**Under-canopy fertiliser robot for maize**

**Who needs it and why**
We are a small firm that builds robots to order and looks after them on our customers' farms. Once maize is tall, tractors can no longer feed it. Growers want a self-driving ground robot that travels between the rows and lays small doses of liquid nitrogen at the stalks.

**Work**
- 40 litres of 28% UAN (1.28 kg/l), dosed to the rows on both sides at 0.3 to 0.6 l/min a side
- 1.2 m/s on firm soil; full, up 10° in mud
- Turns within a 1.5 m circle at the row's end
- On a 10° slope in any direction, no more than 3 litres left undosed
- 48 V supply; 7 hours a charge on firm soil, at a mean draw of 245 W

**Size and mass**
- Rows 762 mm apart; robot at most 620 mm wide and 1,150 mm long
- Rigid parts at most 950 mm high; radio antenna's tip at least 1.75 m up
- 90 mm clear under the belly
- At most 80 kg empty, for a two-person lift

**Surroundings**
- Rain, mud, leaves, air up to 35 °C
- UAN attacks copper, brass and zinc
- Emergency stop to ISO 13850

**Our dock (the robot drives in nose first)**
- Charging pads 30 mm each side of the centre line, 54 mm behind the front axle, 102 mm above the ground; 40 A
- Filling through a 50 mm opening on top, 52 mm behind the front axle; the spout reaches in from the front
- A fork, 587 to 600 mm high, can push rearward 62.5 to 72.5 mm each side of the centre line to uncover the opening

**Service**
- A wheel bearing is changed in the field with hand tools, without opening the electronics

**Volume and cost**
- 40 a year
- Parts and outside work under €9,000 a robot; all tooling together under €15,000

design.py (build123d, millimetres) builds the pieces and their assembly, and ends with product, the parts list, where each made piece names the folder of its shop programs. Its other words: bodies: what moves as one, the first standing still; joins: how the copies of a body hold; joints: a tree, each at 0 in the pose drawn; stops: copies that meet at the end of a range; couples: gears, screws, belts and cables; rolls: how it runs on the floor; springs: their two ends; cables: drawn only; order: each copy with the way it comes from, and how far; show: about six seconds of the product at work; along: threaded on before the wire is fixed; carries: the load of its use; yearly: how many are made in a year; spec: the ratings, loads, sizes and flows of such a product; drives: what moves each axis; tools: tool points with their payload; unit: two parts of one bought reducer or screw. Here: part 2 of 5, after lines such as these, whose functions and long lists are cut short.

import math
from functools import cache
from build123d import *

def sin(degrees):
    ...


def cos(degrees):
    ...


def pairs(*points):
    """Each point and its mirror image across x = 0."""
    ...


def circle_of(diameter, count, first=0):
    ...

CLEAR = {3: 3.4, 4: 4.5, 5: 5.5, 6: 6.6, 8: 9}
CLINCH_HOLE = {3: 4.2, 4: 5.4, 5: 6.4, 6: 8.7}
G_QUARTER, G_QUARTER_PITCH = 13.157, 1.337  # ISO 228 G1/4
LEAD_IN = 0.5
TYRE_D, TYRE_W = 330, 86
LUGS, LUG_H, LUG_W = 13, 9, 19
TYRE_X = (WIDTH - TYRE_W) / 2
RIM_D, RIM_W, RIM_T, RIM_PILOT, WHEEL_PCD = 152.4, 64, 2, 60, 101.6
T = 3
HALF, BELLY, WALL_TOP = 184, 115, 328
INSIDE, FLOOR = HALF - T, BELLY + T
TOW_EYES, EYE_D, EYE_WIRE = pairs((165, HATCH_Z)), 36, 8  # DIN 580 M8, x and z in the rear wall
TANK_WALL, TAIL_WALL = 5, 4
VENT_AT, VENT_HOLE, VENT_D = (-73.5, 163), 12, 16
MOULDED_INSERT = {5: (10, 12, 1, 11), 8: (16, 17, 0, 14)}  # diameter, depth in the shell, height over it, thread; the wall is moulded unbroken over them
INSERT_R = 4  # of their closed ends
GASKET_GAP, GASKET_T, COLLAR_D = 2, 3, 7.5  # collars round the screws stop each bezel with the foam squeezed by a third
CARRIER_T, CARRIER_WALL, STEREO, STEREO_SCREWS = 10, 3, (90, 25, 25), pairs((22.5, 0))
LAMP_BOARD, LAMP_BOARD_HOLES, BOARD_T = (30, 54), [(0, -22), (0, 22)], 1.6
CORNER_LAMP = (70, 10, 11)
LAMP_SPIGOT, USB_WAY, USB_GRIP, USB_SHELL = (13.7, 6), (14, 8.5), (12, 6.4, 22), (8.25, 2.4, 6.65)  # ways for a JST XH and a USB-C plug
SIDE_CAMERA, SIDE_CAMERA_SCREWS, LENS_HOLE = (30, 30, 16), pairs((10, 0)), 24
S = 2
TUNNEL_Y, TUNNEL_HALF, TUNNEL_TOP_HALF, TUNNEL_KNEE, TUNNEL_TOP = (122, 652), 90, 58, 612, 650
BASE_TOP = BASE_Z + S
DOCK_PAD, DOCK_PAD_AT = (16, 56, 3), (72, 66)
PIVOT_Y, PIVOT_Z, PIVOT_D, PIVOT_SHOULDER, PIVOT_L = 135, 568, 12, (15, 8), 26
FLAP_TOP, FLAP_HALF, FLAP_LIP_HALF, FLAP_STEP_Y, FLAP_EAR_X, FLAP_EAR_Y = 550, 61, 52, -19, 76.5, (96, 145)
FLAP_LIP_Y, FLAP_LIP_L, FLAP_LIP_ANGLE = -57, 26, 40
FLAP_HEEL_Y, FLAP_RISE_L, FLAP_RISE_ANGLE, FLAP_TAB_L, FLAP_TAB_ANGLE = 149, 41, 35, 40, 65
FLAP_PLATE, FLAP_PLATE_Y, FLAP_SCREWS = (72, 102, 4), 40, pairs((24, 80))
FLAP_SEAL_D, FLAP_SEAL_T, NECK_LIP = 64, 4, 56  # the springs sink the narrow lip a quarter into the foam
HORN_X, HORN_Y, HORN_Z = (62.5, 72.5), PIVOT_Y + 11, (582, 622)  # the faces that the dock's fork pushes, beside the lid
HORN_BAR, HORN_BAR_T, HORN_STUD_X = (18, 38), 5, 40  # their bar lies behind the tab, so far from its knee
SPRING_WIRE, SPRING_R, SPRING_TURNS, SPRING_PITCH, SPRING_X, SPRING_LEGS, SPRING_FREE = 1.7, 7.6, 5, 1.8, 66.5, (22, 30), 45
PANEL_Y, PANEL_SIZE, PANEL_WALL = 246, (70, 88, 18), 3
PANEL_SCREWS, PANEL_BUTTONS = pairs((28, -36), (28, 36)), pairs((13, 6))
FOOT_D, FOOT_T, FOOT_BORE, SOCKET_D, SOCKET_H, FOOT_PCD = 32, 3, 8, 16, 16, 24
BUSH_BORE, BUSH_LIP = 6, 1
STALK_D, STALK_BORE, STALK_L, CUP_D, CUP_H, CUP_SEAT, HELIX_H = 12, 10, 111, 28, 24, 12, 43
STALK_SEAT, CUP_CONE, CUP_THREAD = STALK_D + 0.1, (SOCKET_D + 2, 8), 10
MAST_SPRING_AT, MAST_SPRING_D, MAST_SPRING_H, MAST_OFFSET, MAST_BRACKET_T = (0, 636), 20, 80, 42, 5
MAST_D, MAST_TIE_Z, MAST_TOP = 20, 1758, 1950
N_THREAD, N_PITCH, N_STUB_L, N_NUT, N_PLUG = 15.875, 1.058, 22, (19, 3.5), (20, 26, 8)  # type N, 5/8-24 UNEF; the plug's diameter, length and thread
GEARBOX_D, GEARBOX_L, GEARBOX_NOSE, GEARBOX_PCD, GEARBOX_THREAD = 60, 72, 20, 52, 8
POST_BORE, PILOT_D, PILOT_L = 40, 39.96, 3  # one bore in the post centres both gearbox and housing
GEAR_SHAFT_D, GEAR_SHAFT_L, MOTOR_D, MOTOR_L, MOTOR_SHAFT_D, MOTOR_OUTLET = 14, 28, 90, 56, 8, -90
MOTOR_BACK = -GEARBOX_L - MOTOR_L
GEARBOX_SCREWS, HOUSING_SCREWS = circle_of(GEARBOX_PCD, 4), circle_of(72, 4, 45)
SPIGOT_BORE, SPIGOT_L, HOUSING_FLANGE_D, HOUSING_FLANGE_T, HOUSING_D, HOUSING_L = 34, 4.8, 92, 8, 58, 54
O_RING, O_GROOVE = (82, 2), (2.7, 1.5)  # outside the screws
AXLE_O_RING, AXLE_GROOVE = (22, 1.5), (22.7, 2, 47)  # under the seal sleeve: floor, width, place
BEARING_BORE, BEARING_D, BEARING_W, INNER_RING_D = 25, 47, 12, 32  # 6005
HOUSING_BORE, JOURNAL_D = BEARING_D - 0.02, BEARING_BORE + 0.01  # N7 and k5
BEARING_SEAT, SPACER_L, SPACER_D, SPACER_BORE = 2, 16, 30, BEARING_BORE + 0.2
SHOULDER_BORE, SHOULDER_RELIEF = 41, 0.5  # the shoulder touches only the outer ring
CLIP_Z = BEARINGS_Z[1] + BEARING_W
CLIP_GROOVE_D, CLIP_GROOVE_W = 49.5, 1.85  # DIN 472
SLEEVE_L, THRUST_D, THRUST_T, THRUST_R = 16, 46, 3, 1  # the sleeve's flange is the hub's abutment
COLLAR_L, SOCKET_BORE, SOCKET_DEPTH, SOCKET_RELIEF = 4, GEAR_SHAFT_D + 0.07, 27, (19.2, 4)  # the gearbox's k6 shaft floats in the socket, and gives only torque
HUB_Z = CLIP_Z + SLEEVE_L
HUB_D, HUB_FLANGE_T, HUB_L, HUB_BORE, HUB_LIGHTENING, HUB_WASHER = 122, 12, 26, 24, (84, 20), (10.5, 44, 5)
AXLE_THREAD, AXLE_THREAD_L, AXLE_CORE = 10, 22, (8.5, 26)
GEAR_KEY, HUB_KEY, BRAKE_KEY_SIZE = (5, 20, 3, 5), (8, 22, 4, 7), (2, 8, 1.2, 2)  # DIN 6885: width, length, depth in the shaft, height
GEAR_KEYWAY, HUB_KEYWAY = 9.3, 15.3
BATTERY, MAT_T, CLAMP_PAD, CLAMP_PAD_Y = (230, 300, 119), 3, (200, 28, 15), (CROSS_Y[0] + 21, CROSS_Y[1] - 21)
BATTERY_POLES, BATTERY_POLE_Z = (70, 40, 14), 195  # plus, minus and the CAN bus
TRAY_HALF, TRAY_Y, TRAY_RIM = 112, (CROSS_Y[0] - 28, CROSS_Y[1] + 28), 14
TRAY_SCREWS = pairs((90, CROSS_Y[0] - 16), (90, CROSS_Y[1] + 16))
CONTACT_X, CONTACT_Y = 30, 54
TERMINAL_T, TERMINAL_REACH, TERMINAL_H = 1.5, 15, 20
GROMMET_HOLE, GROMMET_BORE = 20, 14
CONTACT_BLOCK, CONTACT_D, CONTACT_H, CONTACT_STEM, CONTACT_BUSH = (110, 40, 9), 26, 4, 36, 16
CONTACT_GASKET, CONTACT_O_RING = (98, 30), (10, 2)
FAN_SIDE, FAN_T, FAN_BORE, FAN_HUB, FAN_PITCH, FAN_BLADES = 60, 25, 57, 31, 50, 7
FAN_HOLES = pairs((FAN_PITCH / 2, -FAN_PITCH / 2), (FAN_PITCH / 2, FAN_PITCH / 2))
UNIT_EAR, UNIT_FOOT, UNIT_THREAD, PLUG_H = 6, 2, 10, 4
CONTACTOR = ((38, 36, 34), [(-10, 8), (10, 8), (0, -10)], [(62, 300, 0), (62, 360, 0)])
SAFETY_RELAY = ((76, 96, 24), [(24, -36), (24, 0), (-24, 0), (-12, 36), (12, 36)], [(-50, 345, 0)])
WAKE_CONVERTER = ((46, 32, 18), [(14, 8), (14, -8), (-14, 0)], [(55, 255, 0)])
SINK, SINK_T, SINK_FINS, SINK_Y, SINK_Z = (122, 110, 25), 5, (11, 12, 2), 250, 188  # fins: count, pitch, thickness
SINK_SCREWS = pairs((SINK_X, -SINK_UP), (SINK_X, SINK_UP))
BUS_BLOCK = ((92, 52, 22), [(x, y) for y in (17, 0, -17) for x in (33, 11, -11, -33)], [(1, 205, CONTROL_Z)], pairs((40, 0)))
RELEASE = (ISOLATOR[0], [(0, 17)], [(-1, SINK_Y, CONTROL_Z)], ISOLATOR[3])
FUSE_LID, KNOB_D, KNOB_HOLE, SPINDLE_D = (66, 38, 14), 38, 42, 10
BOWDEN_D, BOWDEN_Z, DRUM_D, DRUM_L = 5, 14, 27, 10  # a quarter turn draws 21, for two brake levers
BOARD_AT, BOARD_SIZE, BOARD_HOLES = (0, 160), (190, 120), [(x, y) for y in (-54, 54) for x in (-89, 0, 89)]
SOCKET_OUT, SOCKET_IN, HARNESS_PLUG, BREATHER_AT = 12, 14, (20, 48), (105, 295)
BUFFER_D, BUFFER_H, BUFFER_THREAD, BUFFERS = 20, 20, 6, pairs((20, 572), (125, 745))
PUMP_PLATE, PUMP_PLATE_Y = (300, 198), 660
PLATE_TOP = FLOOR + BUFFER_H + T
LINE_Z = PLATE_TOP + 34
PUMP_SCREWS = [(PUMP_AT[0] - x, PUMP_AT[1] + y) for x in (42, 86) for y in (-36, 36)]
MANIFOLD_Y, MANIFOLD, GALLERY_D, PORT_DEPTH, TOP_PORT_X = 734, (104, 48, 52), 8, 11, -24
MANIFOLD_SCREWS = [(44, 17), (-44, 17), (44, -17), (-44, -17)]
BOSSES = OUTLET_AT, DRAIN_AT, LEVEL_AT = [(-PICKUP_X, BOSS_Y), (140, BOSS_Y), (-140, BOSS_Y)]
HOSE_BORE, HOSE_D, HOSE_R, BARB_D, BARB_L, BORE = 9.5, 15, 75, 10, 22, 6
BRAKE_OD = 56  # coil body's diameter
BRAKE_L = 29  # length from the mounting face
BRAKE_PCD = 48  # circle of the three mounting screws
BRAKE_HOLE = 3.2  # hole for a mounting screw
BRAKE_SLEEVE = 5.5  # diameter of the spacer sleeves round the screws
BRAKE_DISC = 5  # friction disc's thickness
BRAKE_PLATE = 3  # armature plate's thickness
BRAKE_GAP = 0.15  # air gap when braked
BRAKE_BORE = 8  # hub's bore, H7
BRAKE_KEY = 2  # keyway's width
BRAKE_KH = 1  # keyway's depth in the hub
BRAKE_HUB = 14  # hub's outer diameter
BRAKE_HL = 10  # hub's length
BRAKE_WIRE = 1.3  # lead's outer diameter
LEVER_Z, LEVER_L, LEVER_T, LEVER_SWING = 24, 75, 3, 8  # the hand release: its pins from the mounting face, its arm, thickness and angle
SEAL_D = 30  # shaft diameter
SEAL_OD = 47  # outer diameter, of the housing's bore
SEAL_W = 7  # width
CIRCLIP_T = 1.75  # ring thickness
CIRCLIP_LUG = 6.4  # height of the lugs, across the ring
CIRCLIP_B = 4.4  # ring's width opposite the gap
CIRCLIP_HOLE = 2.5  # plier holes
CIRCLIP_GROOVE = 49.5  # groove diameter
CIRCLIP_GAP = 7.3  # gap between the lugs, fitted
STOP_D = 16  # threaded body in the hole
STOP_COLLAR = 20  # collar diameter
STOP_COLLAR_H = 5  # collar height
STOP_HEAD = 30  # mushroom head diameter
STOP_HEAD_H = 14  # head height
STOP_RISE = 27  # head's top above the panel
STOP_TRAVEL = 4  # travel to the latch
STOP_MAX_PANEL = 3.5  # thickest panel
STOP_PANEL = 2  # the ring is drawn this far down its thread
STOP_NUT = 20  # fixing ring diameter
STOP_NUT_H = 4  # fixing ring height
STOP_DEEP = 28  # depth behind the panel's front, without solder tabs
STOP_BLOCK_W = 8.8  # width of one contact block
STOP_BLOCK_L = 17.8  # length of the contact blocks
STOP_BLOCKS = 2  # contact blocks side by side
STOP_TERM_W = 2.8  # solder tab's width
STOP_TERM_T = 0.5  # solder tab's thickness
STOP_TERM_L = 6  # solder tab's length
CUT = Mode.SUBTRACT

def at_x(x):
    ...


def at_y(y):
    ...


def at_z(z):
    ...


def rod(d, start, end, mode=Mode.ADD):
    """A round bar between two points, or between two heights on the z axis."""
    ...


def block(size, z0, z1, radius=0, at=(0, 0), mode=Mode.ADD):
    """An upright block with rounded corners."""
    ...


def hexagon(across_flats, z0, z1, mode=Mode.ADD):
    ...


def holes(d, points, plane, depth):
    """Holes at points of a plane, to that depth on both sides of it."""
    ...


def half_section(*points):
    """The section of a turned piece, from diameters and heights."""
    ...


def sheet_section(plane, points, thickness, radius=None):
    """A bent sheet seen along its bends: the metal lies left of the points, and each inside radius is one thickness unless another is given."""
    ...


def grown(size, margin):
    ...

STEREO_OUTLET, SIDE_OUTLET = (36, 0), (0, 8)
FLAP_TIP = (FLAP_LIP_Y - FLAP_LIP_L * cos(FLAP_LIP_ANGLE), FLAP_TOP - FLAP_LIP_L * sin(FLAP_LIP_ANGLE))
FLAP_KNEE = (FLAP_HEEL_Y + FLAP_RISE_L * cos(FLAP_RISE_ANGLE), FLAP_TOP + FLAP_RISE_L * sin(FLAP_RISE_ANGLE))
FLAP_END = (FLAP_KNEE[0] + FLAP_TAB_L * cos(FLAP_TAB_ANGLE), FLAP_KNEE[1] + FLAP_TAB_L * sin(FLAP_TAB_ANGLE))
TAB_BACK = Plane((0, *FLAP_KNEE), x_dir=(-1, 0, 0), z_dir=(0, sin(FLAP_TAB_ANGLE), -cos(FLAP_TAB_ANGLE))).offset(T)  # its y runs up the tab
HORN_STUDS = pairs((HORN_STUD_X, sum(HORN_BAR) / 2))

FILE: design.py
def flap_opening():
    """The angle at which the flap's knee comes down on the base."""
    mean, reach = (FLAP_RISE_ANGLE + FLAP_TAB_ANGLE) / 2, T / cos((FLAP_TAB_ANGLE - FLAP_RISE_ANGLE) / 2)
    y, z = FLAP_KNEE[0] - reach * sin(mean) - PIVOT_Y, FLAP_KNEE[1] + reach * cos(mean) - PIVOT_Z
    return round(math.degrees(math.atan2(z, y) + math.asin((PIVOT_Z - BASE_TOP - 2 * T) / math.hypot(y, z))), 1)


def make_fill_flap():
    under, (ear_front, ear_back) = FLAP_TOP - T, FLAP_EAR_Y
    with BuildPart() as flap:
        extrude(sheet_section(Plane.YZ, [FLAP_END, FLAP_KNEE, (FLAP_HEEL_Y, FLAP_TOP), (FLAP_LIP_Y, FLAP_TOP), FLAP_TIP], T), amount=FLAP_HALF, both=True)
        for side in (1, -1):  # the lip is narrower than the lid
            block((20, 80), under - 30, FLAP_TOP, at=(side * (FLAP_LIP_HALF + 10), FLAP_STEP_Y - 40), mode=CUT)
        for end, angle, half in ((FLAP_TIP, FLAP_LIP_ANGLE, FLAP_LIP_HALF), (FLAP_END, FLAP_TAB_ANGLE, FLAP_HALF)):
            with BuildSketch(Plane((0, *end), x_dir=(1, 0, 0), z_dir=(0, -sin(angle), cos(angle)))):
                with Locations(*pairs((half, 0))):
                    RegularPolygon(13, 4)
            extrude(amount=-T, mode=CUT)
        root = under + 3 * T
        extrude(sheet_section(at_y(ear_front), [(-FLAP_EAR_X, root), (-FLAP_EAR_X, under), (FLAP_EAR_X, under), (FLAP_EAR_X, root)], T), amount=ear_back - ear_front, dir=(0, 1, 0))
        radius = ear_back - PIVOT_Y
        for x in (FLAP_EAR_X - T, -FLAP_EAR_X):
            with BuildSketch(at_x(x)) as ear:
                Polygon((ear_front, root), (ear_back, root), (ear_back, PIVOT_Z + radius), (PIVOT_Y - radius, PIVOT_Z + radius), (ear_front, root + 4), align=None)
                fillet(ear.vertices().group_by(Axis.Y)[-1], radius - 1)
            extrude(amount=T)
        holes(PIVOT_D + 0.5, [(PIVOT_Y, PIVOT_Z)], Plane.YZ, FLAP_EAR_X)
        holes(CLINCH_HOLE[3], FLAP_SCREWS, at_z(FLAP_TOP), T)
        holes(3, HORN_STUDS, TAB_BACK, T)
    return flap.part


def make_flap_horn():
    """A yoke on the back of the tab, whose arms reach forward past the lid's edges.."""
    (inner, outer), (low, high) = HORN_X, HORN_Z
    foot, head = [TAB_BACK.from_local_coords((0, along, HORN_BAR_T)) for along in HORN_BAR]
    with BuildPart() as horn:
        with BuildSketch(TAB_BACK):
            with Locations((0, sum(HORN_BAR) / 2)):
                Rectangle(2 * inner, HORN_BAR[1] - HORN_BAR[0])
        extrude(amount=HORN_BAR_T)
        with BuildSketch(at_x(inner), at_x(-outer)) as arms:
            Polygon((HORN_Y, low), (foot.Y, foot.Z), (head.Y, head.Z), (HORN_Y + 8, high), (HORN_Y, high), align=None)
            fillet(arms.vertices().group_by(Axis.X)[0], 3)
        extrude(amount=outer - inner)
        holes(CLEAR[3], HORN_STUDS, TAB_BACK, HORN_BAR_T)
    return horn.part


def make_flap_plate():
    with BuildPart() as plate:
        block(FLAP_PLATE, 0, FLAP_PLATE[2], 8)
        chamfer(plate.faces().sort_by(Axis.Z)[-1].edges(), 1)
        holes(CLEAR[3], [(x, y - FLAP_PLATE_Y) for x, y in FLAP_SCREWS], Plane.XY, FLAP_PLATE[2])
    return plate.part


def make_flap_seal():
    with BuildPart() as seal:
        rod(FLAP_SEAL_D, 0, FLAP_SEAL_T)
    return seal.part


def make_dock_pad():
    with BuildPart() as pad:
        block(DOCK_PAD, 0, DOCK_PAD[2], 2)
    return pad.part


def make_pivot_sleeve():
    shoulder_d, shoulder_l = PIVOT_SHOULDER
    with BuildPart() as sleeve:
        revolve(half_section((CLEAR[5], 0), (shoulder_d, 0), (shoulder_d, shoulder_l), (PIVOT_D, shoulder_l), (PIVOT_D, PIVOT_L - 0.3), (PIVOT_D - 0.6, PIVOT_L), (CLEAR[5], PIVOT_L)), Axis.Z)
    return sleeve.part


def spring_legs():
    """Wrap of the coil, and root, direction and length of the legs that press on flap and base; x is rearward, y up and z along the pivot."""
    wrap = 360 * SPRING_TURNS - sum(SPRING_LEGS)
    legs = []
    for way, angle, seat in zip((-1, 1), SPRING_LEGS, (FLAP_TOP, BASE_TOP)):
        root = Vector(-way * SPRING_R * sin(angle), -SPRING_R * cos(angle), way * wrap / 720 * SPRING_PITCH)
        legs.append((root, Vector(way * cos(angle), -sin(angle), 0), (PIVOT_Z + root.Y - seat - SPRING_WIRE / 2 * cos(angle)) / sin(angle)))
    return wrap, legs


def make_flap_spring():
    wrap, legs = spring_legs()
    with BuildPart() as spring:
        height = wrap / 360 * SPRING_PITCH + SPRING_WIRE
        rod(2 * SPRING_R + SPRING_WIRE, -height / 2, height / 2)
        rod(2 * SPRING_R - SPRING_WIRE, -height / 2, height / 2, CUT)
        for root, way, length in legs:
            rod(SPRING_WIRE - 0.02, root, root + way * length)
    return spring.part


def make_switch_panel():
    height = PANEL_SIZE[2]
    with BuildPart() as panel:
        block(PANEL_SIZE, 0, height, 6)
        chamfer(panel.faces().sort_by(Axis.Z)[-1].edges(), 1.5)
        block((PANEL_SIZE[0] - 14, 52), height - 2, height, 5, mode=CUT)  # the buttons lie sunk against leaves
        block((PANEL_SIZE[0] - 2 * PANEL_WALL, 58), 0, height - 2 - PANEL_WALL, 4, mode=CUT)
        holes(16.3, PANEL_BUTTONS, Plane.XY, height)
        holes(CLEAR[3], PANEL_SCREWS, Plane.XY, height)
    return panel.part


def make_stalk_foot():
    with BuildPart() as foot:
        revolve(half_section((FOOT_BORE, 0), (FOOT_D, 0), (FOOT_D, FOOT_T), (SOCKET_D, FOOT_T), (SOCKET_D, SOCKET_H - LEAD_IN), (SOCKET_D - 1, SOCKET_H),
                             (STALK_SEAT + 0.6, SOCKET_H), (STALK_SEAT, SOCKET_H - 0.3), (STALK_SEAT, FOOT_T), (FOOT_BORE, FOOT_T)), Axis.Z)
        holes(CLEAR[3], circle_of(FOOT_PCD, 4, 45), Plane.XY, FOOT_T)
    return foot.part


def make_antenna_cup():
    with BuildPart() as cup:
        revolve(half_section((STALK_SEAT + 0.6, 0), (CUP_CONE[0], 0), (CUP_D, CUP_CONE[1]), (CUP_D, CUP_H - LEAD_IN), (CUP_D - 1, CUP_H),
                             (CUP_THREAD, CUP_H), (CUP_THREAD, CUP_SEAT), (STALK_SEAT, CUP_SEAT), (STALK_SEAT, 0.3)), Axis.Z)
    return cup.part


def make_mast_bracket():
    with BuildPart() as bracket:
        with BuildSketch():
            SlotCenterToCenter(MAST_OFFSET, 28)
            with Locations((MAST_OFFSET / 2, 0)):
                Circle(CLEAR[8] / 2, mode=CUT)
            with Locations((-MAST_OFFSET / 2, 0)):
                Circle(16.3 / 2, mode=CUT)  # N connector
        extrude(amount=MAST_BRACKET_T)
    return bracket.part


# ---- Wheel drive
def make_bearing_housing():
    relieved = BEARING_SEAT - SHOULDER_RELIEF
    with BuildPart() as housing:
        revolve(half_section((SPIGOT_BORE, -SPIGOT_L), (PILOT_D - 0.6, -SPIGOT_L), (PILOT_D, 0.3 - SPIGOT_L), (PILOT_D, 0), (HOUSING_FLANGE_D, 0),
                             (HOUSING_FLANGE_D, HOUSING_FLANGE_T - LEAD_IN), (HOUSING_FLANGE_D - 1, HOUSING_FLANGE_T), (HOUSING_D, HOUSING_FLANGE_T), (HOUSING_D, HOUSING_L - 1), (HOUSING_D - 2, HOUSING_L),
                             (BEARING_D + 1, HOUSING_L), (HOUSING_BORE, HOUSING_L - 1), (HOUSING_BORE, BEARING_SEAT), (SHOULDER_BORE, BEARING_SEAT), (SHOULDER_BORE, relieved), (SPIGOT_BORE, relieved)), Axis.Z)
        rod(CLIP_GROOVE_D, CLIP_Z, CLIP_Z + CLIP_GROOVE_W, CUT)
        inner, outer = sum(O_RING) - O_GROOVE[0], sum(O_RING) + O_GROOVE[0]
        revolve(half_section((inner, 0), (outer, 0), (outer, O_GROOVE[1]), (inner, O_GROOVE[1])), Axis.Z, mode=CUT)
        holes(CLEAR[6], HOUSING_SCREWS, Plane.XY, HOUSING_FLANGE_T)
    return housing.part


AXLE_START, AXLE_END = BEARING_SEAT - COLLAR_L, HUB_Z + HUB_L - 0.5
HUB_SEAT_D, HUB_KEY_Z = HUB_BORE - 0.02, HUB_Z + HUB_L / 2 - 0.5


def keyseat(key, shaft_d, z, way=1):
    """A round-ended seat for a parallel key, on the +y side of a shaft along z (-y with way = -1)."""
    width, length, depth, _ = key
    with BuildSketch(Plane((0, way * (shaft_d / 2 - depth), z), x_dir=(0, 0, 1), z_dir=(0, way, 0))) as seat:
        SlotOverall(length, width)
    extrude(seat.sketch, amount=depth, mode=CUT)


def make_axle():
    bottom = AXLE_START + SOCKET_DEPTH
    with BuildPart() as axle:
        revolve(half_section((0, AXLE_START), (SPACER_D, AXLE_START), (SPACER_D, BEARING_SEAT), (JOURNAL_D, BEARING_SEAT), (JOURNAL_D, HUB_Z - 2), (HUB_SEAT_D, HUB_Z - 0.5),
                             (HUB_SEAT_D, AXLE_END - LEAD_IN), (HUB_SEAT_D - 1, AXLE_END), (0, AXLE_END)), Axis.Z)
        revolve(half_section((0, AXLE_START), (SOCKET_BORE + 1, AXLE_START), (SOCKET_BORE, AXLE_START + LEAD_IN), (SOCKET_BORE, bottom), (0, bottom)), Axis.Z, mode=CUT)
        rod(SOCKET_RELIEF[0], bottom - 1 - SOCKET_RELIEF[1], bottom - 1, CUT)  # chip room behind the keyway
        block((GEAR_KEY[0], GEAR_KEYWAY), AXLE_START, bottom - 2, at=(0, GEAR_KEYWAY / 2), mode=CUT)
        floor_d, width, z = AXLE_GROOVE
        revolve(half_section((floor_d, z), (SPACER_D, z), (SPACER_D, z + width), (floor_d, z + width)), Axis.Z, mode=CUT)
        rod(AXLE_THREAD, AXLE_END - AXLE_THREAD_L, AXLE_END, CUT)  # M10
        rod(AXLE_CORE[0], AXLE_END - AXLE_CORE[1], AXLE_END, CUT)
        keyseat(HUB_KEY, HUB_BORE, HUB_KEY_Z)
    return axle.part


def make_bearing_spacer():
    with BuildPart() as spacer:
        rod(SPACER_D, 0, SPACER_L)
        rod(SPACER_BORE, 0, SPACER_L, CUT)
        chamfer(spacer.edges().filter_by(GeomType.CIRCLE).group_by(Axis.Z)[-1], 0.3)
    return spacer.part


SLEEVE_BORE = JOURNAL_D + 0.03


def make_seal_sleeve():
    back = SLEEVE_L - THRUST_T
    with BuildPart() as sleeve:
        revolve(half_section((SLEEVE_BORE + 0.8, 0), (SEAL_D - 1.4, 0), (SEAL_D, 2), (SEAL_D, back), (THRUST_D, back), (THRUST_D, SLEEVE_L), (SLEEVE_BORE, SLEEVE_L), (SLEEVE_BORE, 1.2)), Axis.Z)
        fillet([edge for edge in sleeve.edges().filter_by(GeomType.CIRCLE) if abs(edge.arc_center.Z - back) < 1e-4 and edge.radius < THRUST_D / 2 - 1], THRUST_R)
    return sleeve.part


HUB_PILOT = RIM_PILOT - 0.2
WHEEL_BOLTS = circle_of(WHEEL_PCD, 4, 45)


def make_hub():
    with BuildPart() as hub:
        revolve(half_section((HUB_BORE + 1, 0), (HUB_D - 1, 0), (HUB_D, LEAD_IN), (HUB_D, HUB_FLANGE_T - LEAD_IN), (HUB_D - 1, HUB_FLANGE_T), (HUB_PILOT, HUB_FLANGE_T),
                             (HUB_PILOT, HUB_L - 1), (HUB_PILOT - 2, HUB_L), (HUB_BORE + 1, HUB_L), (HUB_BORE, HUB_L - LEAD_IN), (HUB_BORE, LEAD_IN)), Axis.Z)
        block((HUB_KEY[0], HUB_KEYWAY), 0, HUB_L, at=(0, HUB_KEYWAY / 2), mode=CUT)
        holes(8, WHEEL_BOLTS, Plane.XY, HUB_FLANGE_T)  # M8 on the rim's 101.6 circle
        holes(HUB_LIGHTENING[1], circle_of(HUB_LIGHTENING[0], 4), Plane.XY, HUB_FLANGE_T)
    return hub.part


def make_hub_washer():
    bore, outside, thickness = HUB_WASHER
    with BuildPart() as washer:
        rod(outside, 0, thickness)
        rod(bore, 0, thickness, CUT)
    return washer.part


# ---- Dry bay
def unit_screws(unit):
    size, _, places = unit
    reach = size[0] / 2 + UNIT_EAR
    return [(x + side * reach * cos(turn), y + side * reach * sin(turn)) for x, y, turn in places for side in (1, -1)]


UNIT_SCREWS = [point for unit in (CONTACTOR, SAFETY_RELAY, WAKE_CONVERTER) for point in unit_screws(unit)]
BOARD_SCREWS = [(BOARD_AT[0] + x, BOARD_AT[1] + y) for x, y in BOARD_HOLES]


def make_tray():
    front, back = TRAY_Y
    with BuildPart() as tray:
        extrude(sheet_section(at_y(front), [(-TRAY_HALF, TRAY_RIM), (-TRAY_HALF, 0), (TRAY_HALF, 0), (TRAY_HALF, TRAY_RIM)], S), amount=back - front, dir=(0, 1, 0))
        holes(CLEAR[5], TRAY_SCREWS, Plane.XY, S)
        holes(CLINCH_HOLE[4], UNIT_SCREWS, Plane.XY, S)
        holes(CLINCH_HOLE[3], BOARD_SCREWS, Plane.XY, S)
    return tray.part


def make_battery_mat():
    with BuildPart() as mat:
        block(grown(BATTERY, -6), 0, MAT_T, 10)
    return mat.part


def make_clamp_pad():
    """Foam under the tray, squeezed by a third on the battery: the two press with 560 N, five times its weight."""
    with BuildPart() as pad:
        block(CLAMP_PAD, 0, CLAMP_PAD[2], 3)
    return pad.part


def make_control_board():
    with BuildPart() as board:
        block(BOARD_SIZE, 0, BOARD_T, 3)
        holes(3.2, BOARD_HOLES, Plane.XY, BOARD_T)
    return board.part


def make_contact_block():
    height = CONTACT_BLOCK[2]
    with BuildPart() as skid:
        block(CONTACT_BLOCK, -height, 0, 10)
        chamfer(skid.faces().sort_by(Axis.Z)[0].edges(), 4)
        block(grown(CONTACT_GASKET, 0.8), -GASKET_GAP, 0, 8, mode=CUT)
        with Locations(*pairs((CONTACT_X, 0))):  # bushes that keep the studs off the floor, and an O-ring's recess under each head
            rod(CONTACT_BUSH, -GASKET_GAP, T - 0.4)
            rod(CONTACT_O_RING[0] + 2 * CONTACT_O_RING[1], -height, O_GROOVE[1] - height, CUT)
        holes(8.4, pairs((CONTACT_X, 0)), Plane.XY, height)
    return skid.part


def make_contact_gasket():
    with BuildPart() as gasket:
        block(CONTACT_GASKET, 0, GASKET_T, 8)
        holes(CONTACT_BUSH + 0.5, pairs((CONTACT_X, 0)), Plane.XY, GASKET_T)
    return gasket.part


def make_contact_insulator():
    with BuildPart() as plate:
        block((CONTACT_BLOCK[0] - 20, 28), 0, T, 8)
        holes(8.4, pairs((CONTACT_X, 0)), Plane.XY, T)
    return plate.part


def make_charge_contact():
    with BuildPart() as contact:
        revolve(half_section((0, -CONTACT_H), (CONTACT_D - 4, -CONTACT_H), (CONTACT_D, 2 - CONTACT_H), (CONTACT_D, 0), (8, 0), (8, CONTACT_STEM - 0.8), (6.4, CONTACT_STEM), (0, CONTACT_STEM)), Axis.Z)
    return contact.part


# ---- Wet bay
def make_pump_plate():
    with BuildPart() as plate:
        block(PUMP_PLATE, 0, T, 10, at=(0, PUMP_PLATE_Y))
        block((80, 80), 0, T, 12, at=DRAIN_AT, mode=CUT)  # the drain hose passes
        holes(CLEAR[6], BUFFERS, Plane.XY, T)
        holes(CLINCH_HOLE[4], PUMP_SCREWS, Plane.XY, T)
        holes(CLINCH_HOLE[5], [(x, MANIFOLD_Y + y) for x, y in MANIFOLD_SCREWS], Plane.XY, T)
    return plate.part


GALLERY_Z = LINE_Z - PLATE_TOP
PORT_DRILL, PORT_DRILLED = 11.8, PORT_DEPTH + 5
MANIFOLD_PORTS = [(Vector(x, 0, GALLERY_Z), Vector(-math.copysign(1, x), 0, 0)) for x in (MANIFOLD[0] / 2, -MANIFOLD[0] / 2)]
MANIFOLD_PORTS += [(Vector(TOP_PORT_X, 0, MANIFOLD[2]), Vector(0, 0, -1)), (Vector(0, -MANIFOLD[1] / 2, GALLERY_Z), Vector(0, 1, 0))]


def make_manifold():
    with BuildPart() as manifold:
        block(MANIFOLD, 0, MANIFOLD[2])
        rod(GALLERY_D, MANIFOLD_PORTS[0][0], MANIFOLD_PORTS[1][0], CUT)
        for mouth, way in MANIFOLD_PORTS:  # G1/4
            rod(G_QUARTER, mouth, mouth + way * PORT_DEPTH, CUT)
            rod(PORT_DRILL, mouth, mouth + way * PORT_DRILLED, CUT)
        rod(BORE, MANIFOLD_PORTS[3][0], (0, 0, GALLERY_Z), CUT)
        holes(CLEAR[5], MANIFOLD_SCREWS, Plane.XY, MANIFOLD[2])
    return manifold.part


# ---- Standard fasteners
BUTTON_HEAD = {3: (5.7, 1.65, 2), 4: (7.6, 2.2, 2.5), 5: (9.5, 2.75, 3), 6: (10.5, 3.3, 4)}  # ISO 7380: head, height, key
COLLAR_HEAD = {5: (11.8, 1)}  # ISO 7380-2: diameter and thickness of a button head's collar
CAP_HEAD = {3: (5.5, 3, 2.5), 5: (8.5, 5, 4), 6: (10, 6, 5)}  # ISO 4762
HEX_HEAD = {8: (13, 5.3), 10: (16, 6.4)}  # ISO 4017
WASHER = {8: (8.4, 16, 1.6)}  # ISO 7089
LARGE_WASHER, PIVOT_WASHER = (8.4, 24, 2), (5.3, 15, 1.2)  # ISO 7093 M8; DIN 9021 M5
LOCK_NUT = {3: (5.5, 2.4, 4), 5: (8, 4.7, 6.2), 8: (13, 6.8, 9.2)}  # ISO 7040
NUT_H = 6.8
CLINCH_BODY = {3: (6.3, 1.5), 4: (7.9, 2), 5: (8.7, 2), 6: (11, 4)}
PANEL_NUT = {8: (11, 4), 12: (17, 5), 16: (20, 5), 20: (26, 5)}
GLAND = {16: (19, 25, 9), 20: (27, 32, 8)}  # across flats, height, bore


def make_button_screw(d, length):
    head, height, key = BUTTON_HEAD[d]
    with BuildPart() as screw:
        with BuildSketch(Plane.XZ):
            with BuildLine():
                Polyline((0.2 * head + 0.3, height), (0, height), (0, -length), (d / 2, -length), (d / 2, 0), (head / 2, 0), (head / 2, 0.15 * height))
                RadiusArc((head / 2, 0.15 * height), (0.2 * head + 0.3, height), -0.55 * head)
            make_face()
        revolve(axis=Axis.Z)
        hexagon(key, 0.35 * height, height, CUT)
    return screw.part


def make_collar_screw(d, length):
    collar, thickness = COLLAR_HEAD[d]
    with BuildPart() as screw:
        add(make_button_screw(d, length))
        add(make_ring(d, collar, thickness))
    return screw.part


def make_cap_screw(d, length):
    head, height, key = CAP_HEAD[d]
    with BuildPart() as screw:
        revolve(half_section((0, -length), (d, -length), (d, 0), (head, 0), (head, 0.9 * height), (head - 0.2 * height, height), (0, height)), Axis.Z)
        hexagon(key, 0.45 * height, height, CUT)
    return screw.part


def make_hex_bolt(d, length):
    flats, height = HEX_HEAD[d]
    with BuildPart() as bolt:
        hexagon(flats, 0, height)
        rod(d, -length, 0)
    return bolt.part


def make_thumb_screw():  # DIN 464 M5 x 10
    with BuildPart() as screw:
        rod(20, 7.5, 11.5)
        chamfer(screw.edges().filter_by(GeomType.CIRCLE), 0.5)
        with Locations((0, 0, 9.5)), PolarLocations(10, 36):
            Box(0.8, 0.8, 4, rotation=(0, 0, 45), mode=CUT)
        rod(10, 0, 7.5)
        rod(5, -10, 0)
    return screw.part


def make_eye_bolt():
    with BuildPart() as bolt:
        revolve(half_section((0, -13), (8, -13), (8, 0), (20, 0), (20, 2.7), (4.5, 6), (0, 6)), Axis.Z)
        with Locations(Location((0, 0, EYE_D / 2 + 0.5), (0, 90, 0))):
            Torus((EYE_D - EYE_WIRE) / 2, EYE_WIRE / 2)
    return bolt.part


def make_stud(d, length):
    with BuildPart() as stud:
        rod(d, 0, length)
    return stud.part


def make_ring(bore, outside, height):
    with BuildPart() as ring:
        rod(outside, 0, height)
        rod(bore, 0, height, CUT)
    return ring.part


def make_lock_nut(d):
    flats, body, height = LOCK_NUT[d]
    with BuildPart() as nut:
        hexagon(flats, 0, body)
        rod(0.93 * flats, body, height)
        rod(d, 0, height, CUT)
    return nut.part


def make_panel_nut(d):
    flats, height = PANEL_NUT[d]
    with BuildPart() as nut:
        hexagon(flats, 0, height)
        rod(d, 0, height, CUT)
    return nut.part


def make_clinch_nut(d):
    with BuildPart() as nut:
        rod(CLINCH_BODY[d][0], 0, CLINCH_BODY[d][1])
        rod(CLINCH_HOLE[d], -0.9, 0)
        rod(d, -1, CLINCH_BODY[d][1], CUT)
    return nut.part


BLIND_NUT_H, BLIND_NUT_DEPTH = 9.8, 7.5


def make_blind_nut():
    with BuildPart() as nut:
        rod(CLINCH_BODY[5][0], 0, BLIND_NUT_H)
        rod(CLINCH_HOLE[5], -0.9, 0)
        rod(5, -1, BLIND_NUT_DEPTH, CUT)
    return nut.part


def make_nut():  # ISO 4032 M8
    with BuildPart() as nut:
        hexagon(13, 0, NUT_H)
        rod(8, 0, NUT_H, CUT)
    return nut.part


def make_insert(d, length):
    with BuildPart() as insert:
        rod(d + 1, -length, 0)
        rod(d, -length, 0, CUT)
    return insert.part


def make_moulded_insert(d):
    outside, depth, rise, thread = MOULDED_INSERT[d]
    with BuildPart() as insert:
        rod(outside, -depth, rise)  # the knurl and groove that lock it in the plastic are left out
        fillet(insert.edges().group_by(Axis.Z)[0], INSERT_R)
        rod(d, rise - thread, rise, CUT)
    return insert.part


def make_key(key):
    width, length, _, height = key
    with BuildPart() as bar:
        with BuildSketch():
            SlotOverall(length, width)
        extrude(amount=height)
    return bar.part


def make_o_ring(bore, cord):
    with BuildPart() as ring:
        Torus((bore + cord) / 2, cord / 2)
    return ring.part


def make_gland(d):
    flats, height, bore = GLAND[d]
    with BuildPart() as gland:
        hexagon(flats, 0, 3.5)
        cap = 1.1 * flats
        revolve(half_section((0, -8), (d, -8), (d, 5.5), (cap, 5.5), (cap, height - 6), (0.75 * cap, height), (0, height)), Axis.Z)
        rod(bore, -8, height, CUT)
    return gland.part

def make_grommet():
    with BuildPart() as grommet:
        lip = GROMMET_HOLE + 4
        revolve(half_section((GROMMET_BORE, -2), (lip, -2), (lip, 0), (GROMMET_HOLE, 0), (GROMMET_HOLE, S), (lip, S), (lip, S + 2), (GROMMET_BORE, S + 2)), Axis.Z)
        block((4, GROMMET_HOLE), -2, S + 2, at=(0, GROMMET_HOLE / 2), mode=CUT)  # slit at the top
    return grommet.part


def make_cable_bush():
    with BuildPart() as bush:
        rod(STALK_D - 0.2, 0, BUSH_LIP)
        rod(FOOT_BORE - 0.1, -FOOT_T - T - 1.5, 0)
        rod(BUSH_BORE, -10, BUSH_LIP, CUT)
    return bush.part


def make_tank_vent():
    with BuildPart() as vent:
        revolve(half_section((0, -TANK_WALL - 4), (VENT_HOLE - 1, -TANK_WALL - 4), (VENT_HOLE + 2, -TANK_WALL), (VENT_HOLE + 0.4, -TANK_WALL), (VENT_HOLE + 0.4, 0), (VENT_D, 0), (VENT_D, 2),
                             (10, 2), (10, 12), (VENT_D, 10), (VENT_D, 14), (VENT_D - 4, 17), (0, 17)), Axis.Z)
        rod(6, -TANK_WALL - 4, 12, CUT)
        rod(4, (0, -6, 9), (0, 6, 9), CUT)  # air comes in under the cap
    return vent.part


def make_harness_plug():
    d, length = HARNESS_PLUG
    with BuildPart() as plug:
        revolve(half_section((0, 0), (d, 0), (d, 16), (d - 2, 16), (d - 2, length - 8), (d - 7, length), (0, length)), Axis.Z)
        rod(16, 0, SOCKET_OUT - 4, CUT)
    return plug.part


def make_harness_socket():
    with BuildPart() as socket:
        hexagon(20, 0, 3)
        rod(16, -SOCKET_IN, SOCKET_OUT)
    return socket.part


def make_ring_terminal():
    with BuildPart() as terminal:
        rod(16, 0, TERMINAL_T)
        block((8, TERMINAL_REACH), 0, TERMINAL_T, at=(0, -TERMINAL_REACH / 2))
        rod(8.6, (0, -TERMINAL_REACH, 0), (0, -TERMINAL_REACH, TERMINAL_H))
        rod(4.5, (0, -TERMINAL_REACH, 4), (0, -TERMINAL_REACH, TERMINAL_H), CUT)
        rod(8.4, 0, TERMINAL_T, CUT)
    return terminal.part


def make_panel_part(d, length, head_d, head_h, edge):
    """A lamp, button, probe, camera or breather with a threaded barrel; its head stands on z = 0."""
    with BuildPart() as part:
        rod(head_d, 0, head_h)
        fillet(part.edges().group_by(Axis.Z)[-1], edge)
        rod(d, -length, 0)
    return part.part


# ---- Bought: wheels and drives
def tyre_section(wall):
    """The carcass seen across the tread; with a wall, the air inside it."""
    half, bead, crown, seat = TYRE_W / 2 - wall, RIM_D / 2 - wall, TYRE_D / 2 - LUG_H - wall, RIM_W / 2 - wall
    flange, shoulder = (RIM_D / 2 + 13, seat), (crown - 9 + wall / 2, half - 9)
    with BuildSketch(Plane.XZ) as section:
        with BuildLine():
            Polyline(flange, (bead, seat), (bead, -seat), (flange[0], -seat))
            for side in (1, -1):
                ThreePointArc((flange[0], side * seat), (120, side * (half - 2)), (shoulder[0], side * shoulder[1]))
            ThreePointArc(shoulder, (crown, 0), (shoulder[0], -shoulder[1]))
        make_face()
    return section.sketch


def make_tyre():
    outside, half = TYRE_D / 2, TYRE_W / 2
    shoulder = outside - 11
    with BuildPart() as envelope:
        with BuildSketch(Plane.XZ):
            with BuildLine():
                ThreePointArc((shoulder, 3 - half), (outside, 0), (shoulder, half - 3))
                for side in (1, -1):
                    TangentArc((140, side * half), (shoulder, side * (half - 3)), tangent=(1, 0))
                Polyline((140, half), (134, half), (134, -half), (140, -half))
            make_face()
        revolve(axis=Axis.Z)
    lugs = []
    for side in (1, -1):
        with BuildPart() as lug:
            with BuildSketch(at_y(110)):
                with BuildLine(mode=Mode.PRIVATE):
                    middle = ThreePointArc((-17, 3 * side), (5, 24 * side), (14, 50 * side))
                SlotArc(middle, LUG_W)
            extrude(amount=-60)
            add(envelope.part, mode=Mode.INTERSECT)
        lugs += [lug.part.rotate(Axis.Z, 360 * (k + side / 4) / LUGS) for k in range(LUGS)]
    with BuildPart() as tyre:
        revolve(tyre_section(0), Axis.Z)
        add(lugs)
        revolve(tyre_section(6), Axis.Z, mode=CUT)
    return tyre.part


RIM_DISC = HALF + HUB_Z + HUB_FLANGE_T - TYRE_X


def make_rim():
    seat, well, flange = RIM_W / 2, RIM_D - 14, RIM_D + 24
    outer = [(flange, seat + RIM_T), (flange, seat), (RIM_D, seat), (RIM_D, 24), (well, 20)]
    inner = [(well - 2 * RIM_T, 21), (RIM_D - 2 * RIM_T, 25), (RIM_D - 2 * RIM_T, seat + RIM_T)]
    with BuildPart() as rim:
        revolve(half_section(*outer, *[(d, -z) for d, z in outer[::-1] + inner[::-1]], *inner), Axis.Z)
        rod(well - RIM_T, RIM_DISC, RIM_DISC + T)
        rod(RIM_PILOT, RIM_DISC, RIM_DISC + T, CUT)
        holes(CLEAR[8], WHEEL_BOLTS, at_z(RIM_DISC), T)
        rod(7, (well / 2 - 1, 0, 21), (well / 2 - 16, 0, 38))  # the valve
    return rim.part


def make_gearbox():
    with BuildPart() as case:
        rod(GEARBOX_D, -GEARBOX_L, 0)
        rod(PILOT_D, 0, PILOT_L)
        chamfer(case.edges().group_by(Axis.Z)[-1], LEAD_IN)
        rod(GEARBOX_D - 10, -GEARBOX_L, -GEARBOX_NOSE, CUT)
        rod(17.1, -GEARBOX_L, PILOT_L, CUT)
        holes(5, GEARBOX_SCREWS, Plane.XY, GEARBOX_THREAD)
    return case.part


def make_gearbox_output():
    with BuildPart() as carrier:
        revolve(half_section((0, -50), (10.5, -50), (10.5, -66), (48, -66), (48, -20.1), (17, -20.1), (17, 4), (GEAR_SHAFT_D, 4), (GEAR_SHAFT_D, GEAR_SHAFT_L - LEAD_IN),
                             (GEAR_SHAFT_D - 1, GEAR_SHAFT_L), (0, GEAR_SHAFT_L)), Axis.Z)
        keyseat(GEAR_KEY, GEAR_SHAFT_D, GEAR_KEY_Z)
    return carrier.part


GEAR_KEY_Z, BRAKE_KEY_Z = GEAR_SHAFT_L - 1.5 - GEAR_KEY[1] / 2, MOTOR_BACK - BRAKE_HL / 2
BRAKE_SCREWS = circle_of(BRAKE_PCD, 3, 30)


def make_motor():
    with BuildPart() as motor:
        rod(MOTOR_D, MOTOR_BACK, -GEARBOX_L)
        chamfer(motor.edges().filter_by(GeomType.CIRCLE), 2)
        rod(14, (0, 0, MOTOR_OUTLET), (0, MOTOR_D / 2 + 6, MOTOR_OUTLET))  # the cable's gland
        rod(45, MOTOR_BACK + 12, -GEARBOX_L - 8, CUT)
        rod(MOTOR_SHAFT_D + 0.1, MOTOR_BACK, -GEARBOX_L, CUT)
        holes(3, BRAKE_SCREWS, at_z(MOTOR_BACK), 9)
    return motor.part


def make_motor_rotor():
    with BuildPart() as rotor:
        rod(MOTOR_SHAFT_D, MOTOR_BACK - 12, -GEARBOX_L + 4)
        rod(44, MOTOR_BACK + 12.1, -GEARBOX_L - 8.1)
        rod(10, -GEARBOX_L + 4, -51)  # the sun pinion
        keyseat(BRAKE_KEY_SIZE, MOTOR_SHAFT_D, BRAKE_KEY_Z, -1)
    return rotor.part


def at_brake_screws(d, low, high):
    """Upright round bars where the three screws pass."""
    with BuildPart() as bars:
        with Locations(*[(x, y, (low + high) / 2) for x, y in circle_of(BRAKE_PCD, 3, 90)]):
            Cylinder(d / 2, high - low)
    return bars.part


def make_brake_body():
    low = BRAKE_DISC + BRAKE_PLATE + BRAKE_GAP
    with BuildPart() as body:
        with Locations((0, 0, (low + BRAKE_L) / 2)):
            Cylinder(BRAKE_OD / 2, BRAKE_L - low)
        chamfer(body.edges().group_by(Axis.Z)[-1], 0.01 * BRAKE_OD)
        with Locations((0, 0, BRAKE_L)):
            Cylinder(BRAKE_PCD * 0.36, 1.6, mode=Mode.SUBTRACT)  # shallow recess on the back
        add(at_brake_screws(BRAKE_SLEEVE, 0, low + 1))
        with Locations((0, 0, BRAKE_L / 2)):
            Cylinder(BRAKE_HUB / 2 + 0.5, BRAKE_L, mode=Mode.SUBTRACT)
        add(at_brake_screws(BRAKE_HOLE, 0, BRAKE_L), mode=Mode.SUBTRACT)
        with Locations((0, -BRAKE_OD / 2, low + 0.3 * (BRAKE_L - low))):
            Box(2 * BRAKE_WIRE + 1, 6, BRAKE_WIRE + 1, mode=Mode.SUBTRACT)  # where the leads come out
        for side in (1, -1):
            rod(LEVER_T + 0.1, (side * (BRAKE_OD / 2 - 5), 0, LEVER_Z), (side * BRAKE_OD, 0, LEVER_Z), CUT)
    return body.part


def make_brake_plate():
    low = BRAKE_DISC
    with BuildPart() as plate:
        with Locations((0, 0, low + BRAKE_PLATE / 2)):
            Cylinder(BRAKE_OD / 2 - 0.5, BRAKE_PLATE)
            Cylinder(BRAKE_HUB / 2 + 0.5, BRAKE_PLATE, mode=Mode.SUBTRACT)
        add(at_brake_screws(BRAKE_SLEEVE + 0.4, low, low + BRAKE_PLATE), mode=Mode.SUBTRACT)  # it slides on the sleeves
    return plate.part


def make_brake_disc():
    with BuildPart() as rotor:
        with Locations((0, 0, BRAKE_DISC / 2)):
            Cylinder((BRAKE_PCD - BRAKE_SLEEVE) / 2 - 1, BRAKE_DISC)
        with Locations((0, 0, BRAKE_HL / 2)):
            Cylinder(BRAKE_HUB / 2, BRAKE_HL)
            Cylinder(BRAKE_BORE / 2, BRAKE_HL, mode=Mode.SUBTRACT)
            Box(BRAKE_KEY, BRAKE_BORE / 2 + BRAKE_KH, BRAKE_HL, align=(Align.CENTER, Align.MIN, Align.CENTER), mode=Mode.SUBTRACT)
    return rotor.part


def make_brake_leads():
    low = BRAKE_DISC + BRAKE_PLATE + BRAKE_GAP
    with BuildPart() as leads:  # the first 15 mm of about 300
        with Locations(*[Location((x, -BRAKE_OD / 2 - 6, low + 0.3 * (BRAKE_L - low)), (90, 0, 0)) for x in (-0.55 * BRAKE_WIRE, 0.55 * BRAKE_WIRE)]):
            Cylinder(BRAKE_WIRE / 2, 17.5)
    return leads.part


def make_brake_lever():
    """The stirrup of the hand release; its draw bolts to the armature are left out."""
    inner = BRAKE_OD / 2 + 1
    with BuildPart() as lever:
        with BuildSketch(at_z(LEVER_Z - LEVER_T / 2)):
            Circle(inner + 5)
            with Locations((0, -LEVER_L / 2)):
                SlotCenterToCenter(LEVER_L, 12, rotation=90)
            Circle(inner, mode=CUT)
            with Locations((0, 4)):
                Rectangle(2 * BRAKE_OD, BRAKE_OD, align=(Align.CENTER, Align.MIN), mode=CUT)
            with Locations((0, -LEVER_L)):
                Circle(2.6, mode=CUT)
        extrude(amount=LEVER_T)
        for side in (1, -1):
            rod(LEVER_T - 0.02, (side * (inner - 5), 0, LEVER_Z), (side * (inner + 2), 0, LEVER_Z))
    return lever.part


def make_shaft_seal():
    r, h, w = SEAL_D / 2, (SEAL_OD - SEAL_D) / 2, SEAL_W  # h is the room between shaft and housing
    ring = [(0.93, 0), (1, 0.1), (1, 0.9), (0.93, 1), (0.76, 1), (0.72, 0.95), (0.72, 0.28)]
    # the lip touches the shaft at 0.72 of the width: steep (45 deg) on the oil side, shallow (25 deg) on the air side
    lip = [(0.3, 0.28), (0.25, 0.42), (0.3, 0.56), (0.3, 0.76), (0.36, 0.8), (0.36, 0.88), (0.3, 0.95), (0.23, 0.95), (0, 0.72), (0.205, 0.28), (0.22, 0)]
    with BuildPart() as seal:
        with BuildSketch(Plane.XZ):
            with BuildLine():
                Polyline(*[(r + a * h, b * w) for a, b in ring], *[(r + a * w, b * w) for a, b in lip], close=True)
            make_face()
            with Locations((r + 0.34 * w, 0.66 * w)):
                Circle(0.07 * w)  # the garter spring, in its groove, a little to the air side of the edge
            with BuildLine():  # the dust lip
                Polyline(*[(r + a * w, b * w) for a, b in [(0.25, 0.02), (0.25, 0.2), (0, 0.1), (0, 0.04)]], close=True)
            make_face()
        revolve(axis=Axis.Z)
    return seal.part


def make_circlip():
    outer = CIRCLIP_GROOVE / 2  # it presses on the groove's floor
    reach, across = outer - CIRCLIP_LUG + CIRCLIP_HOLE, CIRCLIP_GAP / 2 + CIRCLIP_HOLE  # a plier hole from the middle of the ring, and of the gap
    turn = math.asin(across / reach)
    with BuildPart() as ring:
        with BuildSketch() as flat:
            Circle(outer + CIRCLIP_B)
            with Locations((0, -0.2 * CIRCLIP_B)):
                Circle(outer - 0.8 * CIRCLIP_B, mode=Mode.SUBTRACT)  # off centre: the ring thins towards its lugs
            with Locations(Location((0, 0, 0), (0, 0, math.degrees(turn)))):
                with Locations((-CIRCLIP_GAP / 4, -outer)):
                    Rectangle(2 * CIRCLIP_HOLE + CIRCLIP_GAP / 2, 2 * CIRCLIP_LUG)
            mirror(about=Plane.YZ)
            Circle(outer, mode=Mode.INTERSECT)
            Rectangle(CIRCLIP_GAP, 2 * outer, align=(Align.CENTER, Align.MAX), mode=Mode.SUBTRACT)
            fillet(flat.vertices(), 0.2 * CIRCLIP_B)
            with Locations(*[(side * across, -reach * math.cos(turn)) for side in (-1, 1)]):
                Circle(CIRCLIP_HOLE / 2, mode=Mode.SUBTRACT)  # for the pliers
        extrude(amount=CIRCLIP_T)
    return ring.part


def make_stop_body():
    with BuildPart() as body:
        Cylinder(STOP_COLLAR / 2, STOP_COLLAR_H, align=(Align.CENTER, Align.CENTER, Align.MIN))
        fillet(body.edges().group_by(Axis.Z)[-1], 1.2)
        Cylinder(STOP_D / 2, STOP_MAX_PANEL + STOP_NUT_H + 2, rotation=(180, 0, 0), align=(Align.CENTER, Align.CENTER, Align.MIN))
        with Locations((0, 0, STOP_COLLAR_H)):
            Cylinder(0.41 * STOP_D + 0.15, 2 * STOP_TRAVEL + 2, mode=Mode.SUBTRACT)  # the head's stem slides here
    return body.part


def make_stop_head():
    with BuildPart() as head:
        with Locations((0, 0, STOP_RISE - STOP_HEAD_H / 2)):
            Cylinder(STOP_HEAD / 2, STOP_HEAD_H)
        fillet(head.edges().group_by(Axis.Z)[-1], 0.5 * STOP_HEAD_H)
        fillet(head.edges().group_by(Axis.Z)[0], 1.5)
        with Locations((0, 0, STOP_COLLAR_H - 0.8)):
            Cylinder(0.41 * STOP_D, STOP_RISE - STOP_COLLAR_H - 2, align=(Align.CENTER, Align.CENTER, Align.MIN))
    return head.part


def make_stop_nut():
    with BuildPart() as nut:
        with Locations((0, 0, -STOP_PANEL - STOP_NUT_H / 2)):
            Cylinder(STOP_NUT / 2, STOP_NUT_H)
            with PolarLocations(STOP_NUT / 2, 12):
                Cylinder(0.05 * STOP_NUT, STOP_NUT_H, mode=Mode.SUBTRACT)
            Cylinder(STOP_D / 2, STOP_NUT_H, mode=Mode.SUBTRACT)
    return nut.part


def make_stop_contacts():
    top = -STOP_MAX_PANEL - STOP_NUT_H - 2
    with BuildPart() as contacts:
        with Locations((0, 0, top - 3)):
            Box(STOP_COLLAR, STOP_COLLAR, 6)  # coupling on the body's end
        fillet(contacts.edges().filter_by(Axis.Z), 2)
        with Locations((0, 0, (top - 6 - STOP_DEEP) / 2)):
            with GridLocations(STOP_BLOCK_W, 0, STOP_BLOCKS, 1):
                Box(STOP_BLOCK_W - 0.3, STOP_BLOCK_L, STOP_DEEP + top - 6)
        with Locations((0, 0, -STOP_DEEP - STOP_TERM_L / 2)):
            with GridLocations(STOP_BLOCK_W, STOP_BLOCK_L - 1.6 * STOP_TERM_W, STOP_BLOCKS, 2):
                Box(STOP_TERM_W, STOP_TERM_T, STOP_TERM_L)
    return contacts.part


# ---- Bought: cameras, antennas and electrics
def make_stereo_camera():
    with BuildPart() as camera:
        block(STEREO, 0, STEREO[2], 10)
        for x in (-32, -8, 18, 33):
            rod(9, (x, 0, STEREO[2] - 1), (x, 0, STEREO[2]), CUT)
        holes(3, STEREO_SCREWS, Plane.XY, 7)
        block(USB_SHELL, 0, USB_SHELL[2], 1, at=STEREO_OUTLET, mode=CUT)
    return camera.part


def make_side_camera():
    with BuildPart() as camera:
        block(SIDE_CAMERA, 0, SIDE_CAMERA[2], 3)
        rod(14, SIDE_CAMERA[2], SIDE_CAMERA[2] + 10)
        holes(3, SIDE_CAMERA_SCREWS, Plane.XY, 7)
        block(USB_SHELL, 0, USB_SHELL[2], 1, at=SIDE_OUTLET, mode=CUT)
    return camera.part


def make_usb_plug():
    with BuildPart() as plug:
        block(USB_GRIP, -USB_GRIP[2], 0, 2.5)
        block(grown(USB_SHELL, 0.01), 0, USB_SHELL[2], 1)
    return plug.part


def make_corner_lamp():
    with BuildPart() as lamp:
        block(CORNER_LAMP, 0, CORNER_LAMP[2] + GASKET_GAP, 1)
        fillet(lamp.edges().filter_by(Axis.X).group_by(Axis.Z)[-1].sort_by(Axis.Y)[-1], 0.8)
        with BuildSketch():  # the lead's moulded bush fills the slot that its plug went through
            SlotOverall(*LAMP_SPIGOT)
        extrude(amount=-T - 2)
    return lamp.part


def make_helix_antenna():
    with BuildPart() as antenna:
        rod(CUP_D - 1, 0, HELIX_H)
        fillet(antenna.edges().group_by(Axis.Z)[-1], 2)
        rod(CUP_D + 1, 0, 3)
        rod(10, -8, 0)
    return antenna.part


def make_mast_spring():
    with BuildPart() as mount:
        turns = [(MAST_SPRING_D - (2.5 if k % 2 else 0), 10 + 2 * k) for k in range(31)]
        revolve(half_section((0, -T - 13), (8, -T - 13), (8, 0), (MAST_SPRING_D, 0), *turns, (MAST_SPRING_D, MAST_SPRING_H), (8, MAST_SPRING_H), (8, MAST_SPRING_H + MAST_BRACKET_T + 12), (0, MAST_SPRING_H + MAST_BRACKET_T + 12)), Axis.Z)
    return mount.part


MAST_AT = (MAST_SPRING_AT[0] - MAST_OFFSET, MAST_SPRING_AT[1])
MAST_FOOT, FERRULE_H = TUNNEL_TOP + MAST_SPRING_H + MAST_BRACKET_T, 70
N_OUTLET = (0, -22, 6 - N_PLUG[1])


def make_mast_ferrule():
    with BuildPart() as ferrule:
        revolve(half_section((0, -N_STUB_L), (N_THREAD, -N_STUB_L), (N_THREAD, 0), (MAST_D + 3, 0), (MAST_D + 3, 8), (MAST_D - 2, 10), (MAST_D - 2, 28), (MAST_D + 2, 30), (MAST_D + 2, FERRULE_H), (0, FERRULE_H)), Axis.Z)
    return ferrule.part


def make_connector_nut():
    with BuildPart() as nut:
        hexagon(N_NUT[0], 0, N_NUT[1])
        rod(N_THREAD, 0, N_NUT[1], CUT)
    return nut.part


def make_mast_plug():
    d, length, thread = N_PLUG
    with BuildPart() as plug:
        rod(d, -14, 0)
        chamfer(plug.edges().filter_by(GeomType.CIRCLE), 1)
        block((14, 14), -length, -14, 2)
        rod(9, (0, 0, N_OUTLET[2]), N_OUTLET)
        rod(N_THREAD, -thread, 0, CUT)
    return plug.part


def make_plug_boot():
    """It seals the plug from the antenna's thread to the first 7 mm of the lead."""
    d, length, _ = N_PLUG
    wall, lip = 1.5, 4
    root, end = (0, 0, N_OUTLET[2]), (0, N_OUTLET[1] - 7, N_OUTLET[2])
    with BuildPart() as boot:
        rod(d + 2 * wall, -length - wall, lip)
        rod(9 + 2 * wall, root, end)
        rod(d, -length, 0, CUT)
        rod(N_THREAD + 0.1, 0, lip, CUT)
        rod(9, root, N_OUTLET, CUT)
        rod(6.2, N_OUTLET, end, CUT)
    return boot.part


def make_mast():
    with BuildPart() as mast:
        rod(MAST_D, FERRULE_H, MAST_TOP - MAST_FOOT)
        fillet(mast.edges().group_by(Axis.Z)[-1], 6)
    return mast.part


def make_cable_tie():
    with BuildPart() as tie:
        rod(MAST_D + 2.6, -2.4, 2.4)
        block((6, 7), -3.5, 3.5, 1, at=(-MAST_D / 2 - 3.5, 0))
        with BuildSketch(Plane.XZ):
            with BuildLine(mode=Mode.PRIVATE):
                tail = ThreePointArc((-MAST_D / 2 - 4, 0), (-38, -10), (-60, -22))
            SlotArc(tail, 2.4)
        extrude(amount=0.7, both=True)
        rod(MAST_D, -4, 4, CUT)
    return tie.part


def boxed_module(size, sockets, fins=False):
    """A case on z = 0 with its sockets on top."""
    length, width, height = size
    block(size, 0, height, 3)
    if fins:
        for y in range(6 - width // 2, width // 2 - 4, 6):
            block((length, 3), height - 4, height, at=(0, y), mode=CUT)
    for x, y in sockets:
        rod(12, (x, y, height - 5), (x, y, height + PLUG_H))


def make_unit(size, sockets, screw=4):
    """A module with an ear at each end."""
    with BuildPart() as unit:
        boxed_module(size, sockets)
        block((size[0] + 4 * UNIT_EAR, 16), 0, UNIT_FOOT, 3)
        holes(CLEAR[screw], pairs((size[0] / 2 + UNIT_EAR, 0)), Plane.XY, UNIT_FOOT)
    return unit.part


def make_wall_unit(size, sockets, _, screws):
    """A finned module that is screwed flat on a wall."""
    with BuildPart() as unit:
        boxed_module(size, sockets, fins=True)
        holes(4, screws, Plane.XY, UNIT_THREAD)
    return unit.part


def make_bus_block():
    """Its fuses lie under a sealed lid that stands out through the wall."""
    size, sockets, _, screws = BUS_BLOCK
    with BuildPart() as box:
        boxed_module(size, sockets)
        block(grown(FUSE_LID, -1), -T - 3, 0, 4)
        block(FUSE_LID, -FUSE_LID[2], -T - 3, 5)
        chamfer(box.faces().sort_by(Axis.Z)[0].edges(), 1.5)
        holes(4, screws, Plane.XY, UNIT_THREAD)
    return box.part


def make_wall_control(size, sockets, _, screws):
    """The case of a quarter-turn control, with a sealed neck through the wall."""
    with BuildPart() as case:
        boxed_module(size, sockets)
        rod(KNOB_HOLE - 0.4, -T - 3, 0)
        rod(SPINDLE_D + 0.1, -T - 3, BOWDEN_Z, CUT)
        rod(DRUM_D + 0.2, BOWDEN_Z - DRUM_L / 2 - 0.1, BOWDEN_Z + DRUM_L / 2 + 0.1, CUT)
        holes(4, screws, Plane.XY, UNIT_THREAD)
    return case.part


def make_brake_release():
    with BuildPart() as case:
        add(make_wall_control(*RELEASE))
        holes(BOWDEN_D + 0.2, [(0, BOWDEN_Z)], Plane.YZ, RELEASE[0][0])
    return case.part


def make_wall_knob():
    face = -T - 3.1
    with BuildPart() as knob:
        block((10, KNOB_D - 3), face - 20, face, 4)
        rod(KNOB_D, face - 4, face)
        rod(SPINDLE_D, face, BOWDEN_Z)
        rod(DRUM_D, BOWDEN_Z - DRUM_L / 2, BOWDEN_Z + DRUM_L / 2)
    return knob.part


def make_heat_sink():
    count, pitch, thickness = SINK_FINS
    with BuildPart() as sink:
        block(SINK, 0, SINK_T)
        with BuildSketch():
            with GridLocations(pitch, 0, count, 1):
                Rectangle(thickness, SINK[1])
        extrude(amount=SINK[2])
        holes(CLEAR[4], SINK_SCREWS, Plane.XY, SINK_T)
    return sink.part


def make_fan_frame():
    with BuildPart() as frame:
        block((FAN_SIDE, FAN_SIDE), 0, FAN_T, 4)
        rod(FAN_BORE, 0, FAN_T, CUT)
        rod(FAN_HUB, 0, 3)
        for size in ((FAN_SIDE - 1, 3), (3, FAN_SIDE - 1)):
            block(size, 0, 3)
        rod(3, 3, FAN_T - 6)
        holes(4.3, FAN_HOLES, Plane.XY, FAN_T)
    return frame.part


def make_fan_rotor():
    with BuildPart() as rotor:
        with Locations((0, 0, FAN_T / 2 + 1.5)), PolarLocations(FAN_BORE / 2 - 9, FAN_BLADES):
            Box(14, 20, 1.2, rotation=(50, 0, 0))  # flat blades
        rod(FAN_HUB, 3.1, FAN_T - 0.5)
        rod(3.05, 3, FAN_T - 5.9, CUT)
    return rotor.part


RADIO_SOCKETS = [(x, y) for y in (-18, 0, 18) for x in (-24, 0, 24)]
RECEIVER_SOCKETS = [(-24, 18), (24, -18), (0, 0)]


def make_battery():
    with BuildPart() as pack:
        block(BATTERY, 0, BATTERY[2], 8)
        for y in (-35, 35):  # lifting straps, lying flat
            block((BATTERY[0] - 40, 25), BATTERY[2] + 3, BATTERY[2] + 5, at=(0, y))
            for at in pairs((BATTERY[0] / 2 - 30, y)):
                block((20, 25), BATTERY[2], BATTERY[2] + 3, at=at)
        holes(16, [(x, BATTERY_POLE_Z - FLOOR - MAT_T) for x in BATTERY_POLES], at_y(BATTERY[1] / 2), 6)
    return pack.part
